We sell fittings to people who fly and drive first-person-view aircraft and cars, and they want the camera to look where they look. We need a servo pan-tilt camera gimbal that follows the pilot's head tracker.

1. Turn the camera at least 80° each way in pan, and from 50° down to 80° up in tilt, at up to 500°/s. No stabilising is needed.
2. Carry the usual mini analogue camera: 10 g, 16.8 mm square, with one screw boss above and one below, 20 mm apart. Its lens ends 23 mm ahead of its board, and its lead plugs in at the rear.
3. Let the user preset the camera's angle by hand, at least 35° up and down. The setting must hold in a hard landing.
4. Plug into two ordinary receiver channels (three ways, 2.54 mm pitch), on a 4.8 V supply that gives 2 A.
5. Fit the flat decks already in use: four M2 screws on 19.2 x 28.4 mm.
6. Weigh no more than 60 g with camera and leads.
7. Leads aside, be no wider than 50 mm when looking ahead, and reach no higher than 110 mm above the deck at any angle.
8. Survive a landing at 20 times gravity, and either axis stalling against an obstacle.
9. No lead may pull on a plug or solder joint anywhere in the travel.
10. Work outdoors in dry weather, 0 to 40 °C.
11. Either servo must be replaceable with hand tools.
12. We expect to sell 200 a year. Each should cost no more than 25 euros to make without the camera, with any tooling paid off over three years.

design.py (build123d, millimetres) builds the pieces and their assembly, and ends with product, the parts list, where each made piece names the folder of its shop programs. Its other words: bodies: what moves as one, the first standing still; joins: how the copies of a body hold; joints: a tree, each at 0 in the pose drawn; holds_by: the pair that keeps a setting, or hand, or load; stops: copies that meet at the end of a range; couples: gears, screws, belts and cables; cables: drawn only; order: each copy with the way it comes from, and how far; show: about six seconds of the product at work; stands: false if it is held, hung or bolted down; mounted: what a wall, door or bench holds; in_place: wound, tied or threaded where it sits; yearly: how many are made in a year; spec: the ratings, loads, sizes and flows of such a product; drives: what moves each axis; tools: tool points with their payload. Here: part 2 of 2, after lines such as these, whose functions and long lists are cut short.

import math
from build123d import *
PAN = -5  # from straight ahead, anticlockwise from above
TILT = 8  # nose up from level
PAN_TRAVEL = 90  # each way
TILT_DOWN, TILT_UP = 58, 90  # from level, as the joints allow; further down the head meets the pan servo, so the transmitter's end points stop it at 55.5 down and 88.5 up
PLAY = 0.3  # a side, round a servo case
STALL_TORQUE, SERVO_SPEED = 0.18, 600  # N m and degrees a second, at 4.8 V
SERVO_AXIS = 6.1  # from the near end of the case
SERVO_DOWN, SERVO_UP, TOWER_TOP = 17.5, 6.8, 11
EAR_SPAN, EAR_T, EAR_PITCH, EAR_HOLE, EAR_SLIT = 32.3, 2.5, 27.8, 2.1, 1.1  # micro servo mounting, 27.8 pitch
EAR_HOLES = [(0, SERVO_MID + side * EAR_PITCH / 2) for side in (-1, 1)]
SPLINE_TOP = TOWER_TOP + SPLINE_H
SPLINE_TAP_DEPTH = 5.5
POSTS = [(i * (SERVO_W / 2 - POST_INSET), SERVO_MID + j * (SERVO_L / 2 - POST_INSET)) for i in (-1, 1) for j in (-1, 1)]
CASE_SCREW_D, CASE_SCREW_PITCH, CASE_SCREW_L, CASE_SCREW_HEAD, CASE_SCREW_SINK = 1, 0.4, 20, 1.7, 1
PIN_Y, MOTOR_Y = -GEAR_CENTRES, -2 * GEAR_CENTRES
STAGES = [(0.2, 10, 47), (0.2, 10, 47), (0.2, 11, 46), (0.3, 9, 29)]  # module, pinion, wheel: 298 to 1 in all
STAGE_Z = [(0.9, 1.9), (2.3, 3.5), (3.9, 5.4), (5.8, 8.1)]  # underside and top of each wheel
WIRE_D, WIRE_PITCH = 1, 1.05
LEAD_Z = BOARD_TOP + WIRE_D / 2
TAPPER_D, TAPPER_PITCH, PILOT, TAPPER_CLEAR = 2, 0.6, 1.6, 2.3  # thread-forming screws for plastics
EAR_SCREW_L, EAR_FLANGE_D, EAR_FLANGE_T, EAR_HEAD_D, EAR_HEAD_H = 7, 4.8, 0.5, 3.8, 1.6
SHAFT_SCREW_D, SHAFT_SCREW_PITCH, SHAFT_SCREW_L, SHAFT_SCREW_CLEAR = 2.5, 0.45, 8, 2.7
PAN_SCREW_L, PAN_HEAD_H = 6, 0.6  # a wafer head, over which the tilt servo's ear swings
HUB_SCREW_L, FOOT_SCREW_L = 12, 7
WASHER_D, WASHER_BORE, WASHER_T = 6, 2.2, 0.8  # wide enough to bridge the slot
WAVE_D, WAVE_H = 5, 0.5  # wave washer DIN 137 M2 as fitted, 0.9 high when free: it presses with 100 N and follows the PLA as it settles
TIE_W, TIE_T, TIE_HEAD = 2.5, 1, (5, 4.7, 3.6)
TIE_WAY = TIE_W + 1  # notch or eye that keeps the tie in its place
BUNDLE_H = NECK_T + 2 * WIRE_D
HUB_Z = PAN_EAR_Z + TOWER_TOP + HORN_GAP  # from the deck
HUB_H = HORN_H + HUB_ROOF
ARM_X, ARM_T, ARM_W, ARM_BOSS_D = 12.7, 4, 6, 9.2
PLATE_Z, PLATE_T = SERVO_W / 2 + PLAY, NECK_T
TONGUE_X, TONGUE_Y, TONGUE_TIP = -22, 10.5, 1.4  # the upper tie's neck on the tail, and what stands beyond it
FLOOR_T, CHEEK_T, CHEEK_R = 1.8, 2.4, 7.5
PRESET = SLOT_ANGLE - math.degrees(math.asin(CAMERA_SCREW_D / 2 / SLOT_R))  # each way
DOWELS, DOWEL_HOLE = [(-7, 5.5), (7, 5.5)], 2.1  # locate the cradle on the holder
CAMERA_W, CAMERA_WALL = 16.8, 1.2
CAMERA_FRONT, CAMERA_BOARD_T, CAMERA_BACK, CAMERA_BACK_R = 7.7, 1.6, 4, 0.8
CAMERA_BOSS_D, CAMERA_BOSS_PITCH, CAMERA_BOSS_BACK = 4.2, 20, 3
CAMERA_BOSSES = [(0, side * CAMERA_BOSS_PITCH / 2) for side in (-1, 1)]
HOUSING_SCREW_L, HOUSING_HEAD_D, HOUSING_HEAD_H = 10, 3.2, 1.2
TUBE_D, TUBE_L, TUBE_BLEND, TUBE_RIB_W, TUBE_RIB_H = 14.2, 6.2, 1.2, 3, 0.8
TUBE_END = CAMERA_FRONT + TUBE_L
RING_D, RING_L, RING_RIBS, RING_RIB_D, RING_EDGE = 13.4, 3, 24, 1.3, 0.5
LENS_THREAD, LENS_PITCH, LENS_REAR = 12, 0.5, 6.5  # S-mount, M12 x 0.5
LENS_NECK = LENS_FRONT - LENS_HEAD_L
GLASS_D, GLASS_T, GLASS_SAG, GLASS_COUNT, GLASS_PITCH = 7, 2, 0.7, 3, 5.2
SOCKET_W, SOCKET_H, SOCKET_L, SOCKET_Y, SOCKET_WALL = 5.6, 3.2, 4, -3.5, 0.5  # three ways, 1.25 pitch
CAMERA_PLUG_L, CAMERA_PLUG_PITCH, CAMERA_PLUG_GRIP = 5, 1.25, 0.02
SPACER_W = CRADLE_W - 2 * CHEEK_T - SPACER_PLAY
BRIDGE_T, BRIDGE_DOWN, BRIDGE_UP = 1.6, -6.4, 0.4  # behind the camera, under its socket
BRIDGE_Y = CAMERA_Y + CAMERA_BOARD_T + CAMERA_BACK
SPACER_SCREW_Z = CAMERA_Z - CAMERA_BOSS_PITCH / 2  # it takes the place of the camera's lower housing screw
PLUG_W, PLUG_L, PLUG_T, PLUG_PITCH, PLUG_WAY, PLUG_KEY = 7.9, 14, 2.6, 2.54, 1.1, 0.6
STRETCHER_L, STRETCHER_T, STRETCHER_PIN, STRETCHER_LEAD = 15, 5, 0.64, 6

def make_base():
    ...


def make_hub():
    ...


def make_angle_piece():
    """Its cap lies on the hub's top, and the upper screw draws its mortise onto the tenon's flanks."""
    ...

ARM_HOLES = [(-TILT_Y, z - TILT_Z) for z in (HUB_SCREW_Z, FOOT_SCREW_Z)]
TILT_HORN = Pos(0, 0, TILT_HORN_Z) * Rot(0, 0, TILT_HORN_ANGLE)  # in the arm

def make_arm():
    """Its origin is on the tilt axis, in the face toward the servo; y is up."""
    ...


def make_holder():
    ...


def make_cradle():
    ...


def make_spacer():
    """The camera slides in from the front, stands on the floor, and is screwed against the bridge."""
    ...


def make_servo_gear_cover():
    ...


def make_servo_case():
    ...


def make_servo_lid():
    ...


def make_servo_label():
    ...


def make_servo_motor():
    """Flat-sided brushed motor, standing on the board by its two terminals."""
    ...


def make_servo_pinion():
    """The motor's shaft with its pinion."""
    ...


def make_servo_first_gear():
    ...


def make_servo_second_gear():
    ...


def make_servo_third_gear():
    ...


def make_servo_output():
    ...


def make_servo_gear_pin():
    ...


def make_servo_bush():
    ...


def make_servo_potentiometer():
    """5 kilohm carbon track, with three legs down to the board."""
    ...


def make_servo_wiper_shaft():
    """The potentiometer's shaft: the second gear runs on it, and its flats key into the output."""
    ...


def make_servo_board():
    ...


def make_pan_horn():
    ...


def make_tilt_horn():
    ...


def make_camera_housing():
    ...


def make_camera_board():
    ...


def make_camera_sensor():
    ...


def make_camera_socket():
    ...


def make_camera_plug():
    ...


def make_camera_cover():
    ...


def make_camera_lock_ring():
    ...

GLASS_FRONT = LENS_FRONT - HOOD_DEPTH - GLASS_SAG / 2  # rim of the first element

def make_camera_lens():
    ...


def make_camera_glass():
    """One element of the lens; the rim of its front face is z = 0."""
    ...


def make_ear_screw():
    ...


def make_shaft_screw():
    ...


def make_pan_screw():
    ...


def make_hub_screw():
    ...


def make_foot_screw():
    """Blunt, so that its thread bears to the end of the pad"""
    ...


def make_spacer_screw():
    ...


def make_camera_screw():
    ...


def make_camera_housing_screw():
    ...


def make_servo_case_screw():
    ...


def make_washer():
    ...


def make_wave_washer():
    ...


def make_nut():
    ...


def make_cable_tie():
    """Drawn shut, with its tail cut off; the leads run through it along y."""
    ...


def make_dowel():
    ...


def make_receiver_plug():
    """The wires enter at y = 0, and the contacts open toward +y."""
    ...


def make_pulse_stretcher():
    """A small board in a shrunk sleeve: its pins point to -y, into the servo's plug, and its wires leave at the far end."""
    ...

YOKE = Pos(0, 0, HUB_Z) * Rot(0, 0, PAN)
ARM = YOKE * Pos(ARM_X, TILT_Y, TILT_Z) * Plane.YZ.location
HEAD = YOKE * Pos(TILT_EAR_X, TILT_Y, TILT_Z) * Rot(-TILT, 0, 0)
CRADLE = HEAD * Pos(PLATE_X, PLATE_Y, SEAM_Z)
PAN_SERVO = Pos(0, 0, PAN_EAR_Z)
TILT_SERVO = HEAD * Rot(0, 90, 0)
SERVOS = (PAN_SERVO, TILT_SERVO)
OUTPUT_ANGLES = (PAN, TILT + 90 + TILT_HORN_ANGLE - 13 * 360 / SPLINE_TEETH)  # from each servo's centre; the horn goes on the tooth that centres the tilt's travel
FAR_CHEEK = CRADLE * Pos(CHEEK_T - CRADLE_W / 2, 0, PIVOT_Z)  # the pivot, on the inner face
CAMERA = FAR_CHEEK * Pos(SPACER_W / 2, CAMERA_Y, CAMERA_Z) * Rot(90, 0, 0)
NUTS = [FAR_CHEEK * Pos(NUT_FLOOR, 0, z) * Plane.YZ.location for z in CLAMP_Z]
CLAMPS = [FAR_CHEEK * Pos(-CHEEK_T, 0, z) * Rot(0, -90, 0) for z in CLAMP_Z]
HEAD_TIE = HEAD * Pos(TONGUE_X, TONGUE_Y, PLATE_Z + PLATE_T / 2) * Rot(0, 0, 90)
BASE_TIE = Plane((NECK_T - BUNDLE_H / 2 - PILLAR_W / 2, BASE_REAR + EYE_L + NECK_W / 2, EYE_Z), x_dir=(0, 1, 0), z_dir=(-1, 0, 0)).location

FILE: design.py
PLUGS = [Pos(-22, 28, PLUG_W / 2) * Rot(0, 0, 40) * Pos(x, 0, 0) * Rot(0, -90, 0) for x in (STRETCHER_T + PLAY, 0, -PLUG_T - PLAY)]  # pan, tilt and camera, side by side on the deck
STRETCHERS = [plug * Pos(0, PLUG_L, 0) for plug in PLUGS[:2]]  # pan and tilt
RECEIVER_PLUGS = [stretcher * Pos(0, STRETCHER_L + STRETCHER_LEAD, 0) for stretcher in STRETCHERS]
GEAR_Y = (MOTOR_Y, PIN_Y, 0, PIN_Y, 0)  # pinion, three compound gears, output


def gear_places(k):
    """The k-th shaft of the train in each servo, turned so that its teeth mesh."""
    ratio = math.prod(-wheel / pinion for _, pinion, wheel in STAGES[k:])
    return [servo * Pos(0, GEAR_Y[k], 0) * Rot(0, 0, angle * ratio) for servo, angle in zip(SERVOS, OUTPUT_ANGLES)]


def copies(piece, places):
    return [place * piece for place in places]


if __name__ == "__main__":
    assembly = Compound(children=[
        make_base(),  # Base-1
        YOKE * make_hub(),  # Hub-1
        YOKE * make_angle_piece(),  # Angle piece-1
        ARM * make_arm(),  # Arm-1
        HEAD * make_holder(),  # Holder-1
        CRADLE * make_cradle(),  # Cradle-1
        FAR_CHEEK * make_spacer(),  # Spacer-1
        *copies(make_servo_gear_cover(), SERVOS),  # Servo gear cover
        *copies(make_servo_case(), SERVOS),  # Servo case
        *copies(make_servo_lid(), SERVOS),  # Servo lid
        *copies(make_servo_label(), SERVOS),  # Servo label
        *copies(make_servo_bush(), SERVOS),  # Servo bush
        *copies(make_servo_potentiometer(), SERVOS),  # Servo potentiometer
        *copies(make_servo_board(), SERVOS),  # Servo board
        *copies(make_servo_motor(), [servo * Pos(0, MOTOR_Y, 0) for servo in SERVOS]),  # Servo motor
        *copies(make_servo_gear_pin(), [servo * Pos(0, PIN_Y, 0) for servo in SERVOS]),  # Servo gear pin
        *copies(make_servo_case_screw(), [servo * Pos(x, y, CASE_SCREW_SINK - SERVO_DOWN) * Rot(180, 0, 0) for servo in SERVOS for x, y in POSTS]),  # Servo case screw
        *copies(make_servo_pinion(), gear_places(0)),  # Servo pinion
        *copies(make_servo_first_gear(), gear_places(1)),  # Servo first gear
        *copies(make_servo_second_gear(), gear_places(2)),  # Servo second gear
        *copies(make_servo_third_gear(), gear_places(3)),  # Servo third gear
        *copies(make_servo_output(), gear_places(4)),  # Servo output
        *copies(make_servo_wiper_shaft(), gear_places(4)),  # Servo wiper shaft
        YOKE * make_pan_horn(),  # Pan horn-1
        ARM * TILT_HORN * make_tilt_horn(),  # Tilt horn-1
        CAMERA * make_camera_housing(),  # Camera housing-1
        CAMERA * make_camera_board(),  # Camera board-1
        CAMERA * make_camera_sensor(),  # Camera sensor-1
        CAMERA * make_camera_socket(),  # Camera socket-1
        CAMERA * make_camera_plug(),  # Camera plug-1
        CAMERA * make_camera_cover(),  # Camera cover-1
        CAMERA * make_camera_lock_ring(),  # Camera lock ring-1
        CAMERA * make_camera_lens(),  # Camera lens-1
        *copies(make_camera_glass(), [CAMERA * Pos(0, 0, GLASS_FRONT - k * GLASS_PITCH) for k in range(GLASS_COUNT)]),  # Camera glass
        CAMERA * Pos(*CAMERA_BOSSES[1], -CAMERA_BOARD_T - CAMERA_BOSS_BACK) * Rot(180, 0, 0) * make_camera_housing_screw(),  # Camera housing screw-1
        FAR_CHEEK * Pos(SPACER_W / 2, BRIDGE_Y + BRIDGE_T, SPACER_SCREW_Z) * Rot(-90, 0, 0) * make_spacer_screw(),  # Spacer screw-1
        *copies(make_ear_screw(), [servo * Pos(x, y, EAR_T) for servo in SERVOS for x, y in EAR_HOLES]),  # Ear screw
        YOKE * Pos(0, 0, HUB_H) * make_pan_screw(),  # Pan screw-1
        ARM * Pos(0, 0, ARM_T) * Rot(0, 0, 45) * make_shaft_screw(),  # Shaft screw-1
        ARM * Pos(*ARM_HOLES[0], ARM_T) * make_hub_screw(),  # Hub screw-1
        ARM * Pos(*ARM_HOLES[1], ARM_T) * make_foot_screw(),  # Foot screw-1
        *copies(make_dowel(), [CRADLE * Pos(x, y, -PLATE_T) for x, y in DOWELS]),  # Dowel
        *copies(make_nut(), NUTS),  # Nut
        *copies(make_washer(), CLAMPS),  # Washer
        *copies(make_wave_washer(), [clamp * Pos(0, 0, WASHER_T) for clamp in CLAMPS]),  # Wave washer
        *copies(make_camera_screw(), [clamp * Pos(0, 0, WASHER_T + WAVE_H) for clamp in CLAMPS]),  # Camera screw
        *copies(make_cable_tie(), [HEAD_TIE, BASE_TIE]),  # Cable tie
        *copies(make_receiver_plug(), [*PLUGS, *RECEIVER_PLUGS]),  # Receiver plug
        *copies(make_pulse_stretcher(), STRETCHERS),  # Pulse stretcher
    ])


def point(place, x=0, y=0, z=0):
    return list((place * Pos(x, y, z)).position)


def way(place, x, y, z):
    return list((place * Pos(x, y, z)).position - place.position)


def printed(folder, finish):
    return {"folder": folder, "material": "PLA", "finish": finish}


def of_servo(material, finish, grams, **more):
    return {"bought": "hobby servo micro 13 g, metal gears, 0.18 N m (MG90S, 4.8 V, 0.8 A)", "material": material, "finish": finish, "grams": grams, **more}


def of_camera(material, finish, grams, **more):
    return {"bought": "mini FPV camera 1000 TVL with 2.8 mm M12 lens, 5 V 0.5 W", "material": material, "finish": finish, "grams": grams, **more}


def of_horn(grams):
    return {"bought": "servo horn 21T, single arm, as supplied with the MG90S", "material": "PA6", "finish": "black plastic", "grams": grams}


def male(d, pitch, length, top=0):
    return [{"male": True, "d": d, "pitch": pitch, "from": [0, 0, top], "to": [0, 0, top - length]}]


def female(d, pitch, length, top):
    return [{"male": False, "d": d, "pitch": pitch, "from": [0, 0, top], "to": [0, 0, top - length]}]


def screw(name, finish, grams, threads):
    return {"bought": name, "material": "steel", "finish": finish, "grams": grams, "threads": threads}


def lead(colours, stations):
    """Three wires side by side. A station is (body, place, pitch): the wires lie across its x and run along its y."""
    return [{"d": WIRE_D, "finish": f"{colour} plastic", "through": [[body, point(place, k * pitch), way(place, 0, 1, 0)] for body, place, pitch in stations]} for k, colour in zip((-1, 0, 1), colours)]


def bend(x, y, z, heading, dive, roll):
    """A place on a lead: heading from +y toward -x, dive below level, roll about the lead."""
    return Pos(x, y, z) * Rot(0, 0, heading) * Rot(-dive, 0, 0) * Rot(0, roll, 0)


def into_plug(plug):
    return [("base", plug * Pos(0, y, 0), PLUG_PITCH) for y in (0, PLUG_L / 5)]


def out_of_servo(body, servo, length):
    return [(body, servo * Pos(0, y, LEAD_Z), WIRE_PITCH) for y in (SERVO_AXIS / 2, SERVO_AXIS + length)]


def through_tie(body, tie, z):
    return [(body, tie * Pos(0, y, z), WIRE_PITCH) for y in (-TIE_W / 2, TIE_WAY / 2 + TONGUE_TIP)]


def free_loop(side):
    """From tie to tie, behind the head and away from the arm; the two leads lie one on the other."""
    return [("base", place * Pos(0, 0, side * WIRE_PITCH), WIRE_PITCH) for place in LOOP]


# Routes of the three leads, behind the gimbal to their plugs
CAMERA_MOUTH = CAMERA * Pos(0, SOCKET_Y, -CAMERA_BOARD_T - SOCKET_WALL - CAMERA_PLUG_L) * Rot(-90, 0, 0)
OUTER = (BUNDLE_H - WIRE_D) / 2  # a lead that lies against the tie's strap
LOOP = [bend(-46, 33, 33, 0, 60, 0), bend(-25, 31, 22, -125, -10, 0)]
PAN_LEAD = [*out_of_servo("base", PAN_SERVO, 6), ("base", bend(-5, 22, 5, 50, 10, -50), 1.3), *into_plug(PLUGS[0])]
TILT_LEAD = [*out_of_servo("head", TILT_SERVO, 0), ("head", HEAD * bend(-14.5, 11, 2.2, 54, -43, 45), 1.2), *through_tie("head", HEAD_TIE, -OUTER), *free_loop(-1), *through_tie("base", BASE_TIE, OUTER - WIRE_D), *into_plug(PLUGS[1])]
CAMERA_LEAD = [*[("camera", CAMERA_MOUTH * Pos(0, y, 0), CAMERA_PLUG_PITCH) for y in (-2, 1)], ("head", HEAD * bend(-7.5, 12.5, 17.5, 45, 35, 0), 1.2), *through_tie("head", HEAD_TIE, OUTER), *free_loop(1), *through_tie("base", BASE_TIE, OUTER), *into_plug(PLUGS[2])]
STRETCHER_LEADS = [[*[("base", stretcher * Pos(0, y, 0), PLUG_PITCH) for y in (STRETCHER_L - PLUG_L / 5, STRETCHER_L)], *into_plug(plug)] for stretcher, plug in zip(STRETCHERS, RECEIVER_PLUGS)]


def named(names, number):
    return [f"{name}-{number}" for name in names]


SERVO_FIXED = ["Servo gear cover", "Servo case", "Servo lid", "Servo label", "Servo bush", "Servo potentiometer", "Servo board", "Servo motor", "Servo gear pin"]
SERVO_TRAIN = ["Servo pinion", "Servo first gear", "Servo second gear", "Servo third gear", "Servo output"]
SHAFTS = ["motor", "first gear", "second gear", "third gear"]
CAMERA_PARTS = [*named(["Camera housing", "Camera board", "Camera sensor", "Camera socket", "Camera cover", "Camera lock ring", "Camera lens"], 1),
                "Camera housing screw-1", *[f"Camera glass-{k + 1}" for k in range(GLASS_COUNT)]]
DRIVEN = [(1, "pan", "base", PAN_SERVO), (2, "tilt", "head", TILT_SERVO)]  # servo's number, joint, the body that carries its case, place


def servo_fixed(number):
    return [*named(SERVO_FIXED, number), *[f"Servo case screw-{len(POSTS) * (number - 1) + k + 1}" for k in range(len(POSTS))]]


def whole_servo(number):
    return [*servo_fixed(number), *named([*SERVO_TRAIN, "Servo wiper shaft"], number)]


def put(names, place, direction, travel):
    return {"put": names, "from": way(place, *direction), "travel": travel}


SERVO_WIRES, CAMERA_WIRES = ("brown", "red", "orange"), ("black", "red", "yellow")
UP, DOWN, RIGHT, LEFT, FRONT, REAR = (0, 0, 1), (0, 0, -1), (1, 0, 0), (-1, 0, 0), (0, -1, 0), (0, 1, 0)
LANDING = 6  # N: the head of 30 g in a hard landing at 20 times gravity, an estimate
CAMERA_LANDING = 2  # N: the camera's share of it
GREY, SMOKE, BLACK = "#77767f plastic", "#302b24 translucent plastic", "#29292b plastic"
product = {
    "name": "Head-tracking FPV pan-tilt camera gimbal",
    "yearly": 200,
    "pieces": {
        "Base": printed("base", GREY),
        "Hub": printed("hub", GREY),
        "Angle piece": printed("angle_piece", "#d0202a plastic"),
        "Arm": printed("arm", GREY),
        "Holder": printed("holder", GREY),
        "Cradle": printed("cradle", GREY),
        "Spacer": printed("spacer", "white plastic"),
        "Servo gear cover": of_servo("PC", "#453d30 translucent plastic", 0.9),
        "Servo case": of_servo("PC", SMOKE, 1.3),
        "Servo lid": of_servo("PC", SMOKE, 0.6),
        "Servo label": of_servo("PET", "#d65cc4 plastic", 0.03),
        "Servo bush": of_servo("brass", "brass", 0.15),
        "Servo potentiometer": of_servo("phenolic", BLACK, 0.4),
        "Servo board": of_servo("FR4", "#1f5a38 plastic", 0.45),
        "Servo motor": of_servo("steel", "zinc steel", 4.4),
        "Servo gear pin": of_servo("steel", "steel", 0.07),
        "Servo case screw": of_servo("steel", "zinc steel", 0.12, threads=male(CASE_SCREW_D, -CASE_SCREW_PITCH, CASE_SCREW_L)),
        "Servo pinion": of_servo("brass", "brass", 0.1),
        "Servo first gear": of_servo("brass", "brass", 0.6),
        "Servo second gear": of_servo("steel C45", "steel", 0.7),
        "Servo third gear": of_servo("steel C45", "steel", 0.8),
        "Servo output": of_servo("stainless steel 420", "steel", 1.7, threads=female(SHAFT_SCREW_D, SHAFT_SCREW_PITCH, SPLINE_TAP_DEPTH, SPLINE_TOP)),
        "Servo wiper shaft": of_servo("brass", "brass", 0.15),
        "Pan horn": of_horn(0.12),
        "Tilt horn": of_horn(0.14),
        "Camera housing": of_camera("ABS", BLACK, 1.5, threads=female(LENS_THREAD, LENS_PITCH, TUBE_L + CAMERA_WALL, TUBE_END)),
        "Camera board": of_camera("FR4", "#cdb98a plastic", 1.5),
        "Camera sensor": of_camera("glass", "#26384a plastic", 0.15),
        "Camera socket": of_camera("PA6", "white plastic", 0.08),
        "Camera plug": of_camera("PA6", "white plastic", 0.07),
        "Camera cover": of_camera("ABS", BLACK, 0.7),
        "Camera lock ring": of_camera("ABS", BLACK, 0.25, threads=female(LENS_THREAD, LENS_PITCH, RING_L, TUBE_END + RING_L)),
        "Camera lens": of_camera("aluminium", "#232325 paint", 4, threads=male(LENS_THREAD, LENS_PITCH, LENS_NECK - LENS_REAR, LENS_NECK)),
        "Camera glass": of_camera("glass", "black glass", 0.25),
        "Camera housing screw": of_camera("steel", "blackened steel", 0.25, threads=male(TAPPER_D, -TAPPER_PITCH, HOUSING_SCREW_L)),
        "Ear screw": screw("thread-forming screw 2 x 7, flanged cross head", "nickel", 0.25, male(TAPPER_D, -TAPPER_PITCH, EAR_SCREW_L)),
        "Pan screw": screw("machine screw M2.5 x 6, cross wafer head, nylon locking patch", "blackened steel", 0.25, male(SHAFT_SCREW_D, SHAFT_SCREW_PITCH, PAN_SCREW_L)),
        "Shaft screw": screw("machine screw M2.5 x 8, low cross head, nylon locking patch", "zinc steel", 0.4, male(SHAFT_SCREW_D, SHAFT_SCREW_PITCH, SHAFT_SCREW_L)),
        **{name: screw("thread-forming screw 2 x 12, cross pan head", "blackened steel", 0.35, male(TAPPER_D, -TAPPER_PITCH, HUB_SCREW_L)) for name in ("Hub screw", "Spacer screw")},
        "Foot screw": screw("thread-forming screw 2 x 7, blunt end, cross pan head", "blackened steel", 0.25, male(TAPPER_D, -TAPPER_PITCH, FOOT_SCREW_L)),
        "Dowel": {"bought": "ISO2338 2x3"},
        "Nut": {"bought": "ISO4032 M2"},
        "Washer": {"bought": "plain washer M2, wide, 2.2 x 6 x 0.8", "material": "steel", "finish": "zinc steel", "grams": 0.15},
        "Wave washer": {"bought": "DIN137 M2"},
        "Camera screw": {"bought": "ISO7045 M2x6"},
        "Cable tie": {"bought": "zip tie, 2.5 wide, UV-stable black nylon", "material": "PA66", "finish": "black plastic", "grams": 0.13},
        "Receiver plug": {"bought": "servo plug, 3 ways, 2.54 mm, 3 A", "material": "PA6", "finish": "black plastic", "grams": 0.4},
        "Pulse stretcher": {"bought": "in-line servo pulse stretcher, 1 to 2 ms in, 0.5 to 2.5 ms out, 4.8 V, passes 0.8 A", "material": "FR4", "finish": "black plastic", "grams": 1.7},
    },
    "bodies": {
        "base": ["Base-1", *servo_fixed(1), "Ear screw-1", "Ear screw-2", "Cable tie-2"],
        "yoke": ["Hub-1", "Angle piece-1", "Arm-1", "Pan horn-1", "Tilt horn-1", "Hub screw-1", "Foot screw-1", "Pan screw-1", "Shaft screw-1", *[copy for n in (1, 2) for copy in named(["Servo output", "Servo wiper shaft"], n)]],
        "head": ["Holder-1", "Cradle-1", *servo_fixed(2), "Ear screw-3", "Ear screw-4", "Dowel-1", "Dowel-2", "Cable tie-1"],
        "camera": [*CAMERA_PARTS, "Camera plug-1", "Spacer-1", "Spacer screw-1", *[copy for n in (1, 2) for copy in named(["Nut", "Washer", "Wave washer", "Camera screw"], n)]],
        **{f"{joint} {shaft}": [f"{gear}-{n}"] for n, joint, _, _ in DRIVEN for shaft, gear in zip(SHAFTS, SERVO_TRAIN)},
    },
    "joins": [
        ["Cradle-1", "Holder-1", "glue"],  # face to face, with cyanoacrylate
        ["Dowel-1", "Holder-1", "glue"],
        ["Dowel-2", "Holder-1", "glue"],
        ["Angle piece-1", "Hub-1", "glue"],  # epoxy under the cap and round the tenon; the screw holds the wedge home while it sets, and is tightened after
        ["Pan horn-1", "Hub-1", "glue"],  # epoxy fills the pocket round each horn, whose arm carries the torque
        ["Tilt horn-1", "Arm-1", "glue"],
        ["Cable tie-1", "Holder-1", "tie"],
        ["Cable tie-2", "Base-1", "tie"],
        ["Camera plug-1", "Camera socket-1", "press"],  # held by its contacts, and pulls out by hand
        ["Camera sensor-1", "Camera board-1", "solder"],
        ["Camera socket-1", "Camera board-1", "solder"],
        *[[f"Camera glass-{k + 1}", "Camera lens-1", "glue"] for k in range(GLASS_COUNT)],
    ],
    "joints": [
        {"name": "pan", "type": "hinge", "on": "base", "moves": "yoke", "at": [0, 0, HUB_Z], "axis": [0, 0, 1], "range": [-PAN_TRAVEL - PAN, PAN_TRAVEL - PAN]},
        {"name": "tilt", "type": "hinge", "on": "yoke", "moves": "head", "at": point(TILT_SERVO, z=TOWER_TOP), "axis": way(HEAD, *LEFT), "range": [-TILT_DOWN - TILT, TILT_UP - TILT]},
        {"name": "preset", "type": "hinge", "on": "head", "moves": "camera", "at": point(FAR_CHEEK), "axis": way(HEAD, *LEFT), "range": [-PRESET, PRESET], "holds_by": ["Camera screw-2", "Cradle-1"]},
        *[{"name": f"{joint} {shaft}", "type": "hinge", "on": body, "moves": f"{joint} {shaft}", "at": point(servo, 0, GEAR_Y[k], STAGE_Z[max(k - 1, 0)][0]), "axis": way(servo, *UP)}
          for _, joint, body, servo in DRIVEN for k, shaft in enumerate(SHAFTS)],
    ],
    "stops": [{"joint": "preset", "at": side * PRESET, "between": ["Camera screw-2", "Cradle-1"]} for side in (-1, 1)],
    "couples": [{"follows": f"{joint} {SHAFTS[k]}", "drive": f"{joint} {SHAFTS[k + 1]}" if k < 3 else joint, "ratio": -STAGES[k][2] / STAGES[k][1], "between": named(SERVO_TRAIN[k:k + 2], n)}
                for n, joint, _, _ in DRIVEN for k in (3, 2, 1, 0)],
    # Each servo drives its axis directly, and gives a third of its stall torque in steady use.
    "drives": [{"joint": joint, "by": named(["Servo case", "Servo output"], n), "rated": STALL_TORQUE / 3, "peak": STALL_TORQUE, "speed": SERVO_SPEED, "brake": False} for n, joint, _, _ in DRIVEN],
    "tools": [{"on": "Cradle-1", "at": point(CAMERA, z=CAMERA_FRONT), "payload_kg": 0.01}],
    # Servo rail: 4.8 to 6 V, 2 A, from the model's regulator through its receiver, which is no part of the gimbal.
    #   Pan servo, 0.8 A at stall: receiver's pan channel, plug 4, pulse stretcher 1, plug 1, lead through the rear pillar to the servo's board.
    #   Tilt servo, 0.8 A at stall: receiver's tilt channel, plug 5, pulse stretcher 2, plug 2, tie on the base, free loop, tie on the holder, the servo's board.
    #   Brown is ground, red supply, orange the pulse (50 Hz; the stretchers make 0.5 to 2.5 ms, for 180 degrees, of the receiver's 1 to 2 ms).
    # Camera rail: 5 V, 0.1 A, from the video transmitter: plug 3, the same ties and loop, the camera's rear socket. Black is ground, red supply, yellow video.
    # No brake and no stop button: the transmitter's end points limit the travel, and the receiver's failsafe holds the head.
    # The loop is 95 mm long between ties that lie 30 to 65 mm apart over the travel; the camera's lead has a bow for the preset.
    "cables": [
        *lead(SERVO_WIRES, PAN_LEAD),
        *lead(SERVO_WIRES, TILT_LEAD),
        *lead(CAMERA_WIRES, CAMERA_LEAD),
        *[wire for stations in STRETCHER_LEADS for wire in lead(SERVO_WIRES, stations)],
    ],
    "order": [
        {"put": ["Base-1"]},
        put(whole_servo(1), PAN_SERVO, LEFT, 25),  # its plug goes through the rear pillar first
        put(["Ear screw-1", "Ear screw-2"], PAN_SERVO, UP, 15),
        {"group": "hub", "steps": [{"put": ["Hub-1"]}, put(["Pan horn-1"], YOKE, DOWN, 8)]},
        put(["@hub"], YOKE, UP, 10),
        put(["Pan screw-1"], YOKE, UP, 12),
        put(["Angle piece-1"], YOKE, RIGHT, 15),
        {"group": "arm", "steps": [{"put": ["Arm-1"]}, put(["Tilt horn-1"], YOKE, LEFT, 8)]},
        put(["@arm"], YOKE, RIGHT, 10),
        put(["Hub screw-1"], YOKE, RIGHT, 18),
        put(["Foot screw-1"], YOKE, RIGHT, 12),
        {"group": "head", "steps": [
            {"put": ["Holder-1"]},
            put(["Dowel-1", "Dowel-2"], HEAD, UP, 8),
            put(["Cradle-1"], HEAD, UP, 10),
            put(whole_servo(2), HEAD, DOWN, 20),
            put(["Ear screw-3", "Ear screw-4"], HEAD, RIGHT, 20),
        ]},
        put(["@head"], YOKE, LEFT, 30),
        put(["Shaft screw-1"], YOKE, RIGHT, 12),
        {"group": "camera", "steps": [
            {"put": ["Spacer-1"]},
            put(["Nut-1", "Nut-2"], HEAD, RIGHT, 6),
            put(CAMERA_PARTS, HEAD, FRONT, 20),
            put(["Spacer screw-1"], HEAD, REAR, 15),
        ]},
        put(["@camera"], HEAD, UP, 25),
        *[step for n in (1, 2) for step in (
            {"group": f"clamp {n}", "steps": [{"put": [f"Camera screw-{n}"]}, put([f"Wave washer-{n}"], HEAD, RIGHT, 8), put([f"Washer-{n}"], HEAD, RIGHT, 8)]},
            put([f"@clamp {n}"], HEAD, LEFT, 12),
        )],
        put(["Camera plug-1"], HEAD, REAR, 12),
        {"put": ["Cable tie-1", "Cable tie-2"], "in_place": "tied"},
        {"put": ["Receiver plug-1", "Receiver plug-2", "Receiver plug-3"], "from": UP, "travel": 10},  # they come crimped on their leads, and the third goes to the video transmitter
        put(["Pulse stretcher-1", "Pulse stretcher-2", "Receiver plug-4", "Receiver plug-5"], PLUGS[0], REAR, 10),  # held by the contacts of the servos' plugs; their own plugs go to the receiver
    ],
    "show": [
        {"move": {"pan": 65, "tilt": -10}, "seconds": 1.2},
        {"move": {"pan": 40, "tilt": -45}, "seconds": 0.8},
        {"move": {"pan": -60, "tilt": -20}, "seconds": 1.6},
        {"move": {"pan": -35, "tilt": 50}, "seconds": 1.2},
        {"move": {"pan": 0, "tilt": 0}, "seconds": 1.2},
    ],
    "stands": False,
    "mounted": ["Base-1"],  # by four M2 screws that belong to the model
    "spec": {
        "grams": 58,
        "volts": 4.8,
        "loads": [
            *[{"joint": joint, "newton_metres": STALL_TORQUE} for joint in ("pan", "tilt")],
            *[{"on": "Cradle-1", "newtons": LANDING, "way": direction, "at": point(CRADLE, z=FLOOR_T)} for direction in (RIGHT, FRONT, DOWN)],
            *[{"on": "Camera housing-1", "newtons": CAMERA_LANDING, "way": direction, "at": point(CAMERA, z=CAMERA_FRONT)} for direction in (RIGHT, FRONT, DOWN)],
        ],
    },
}
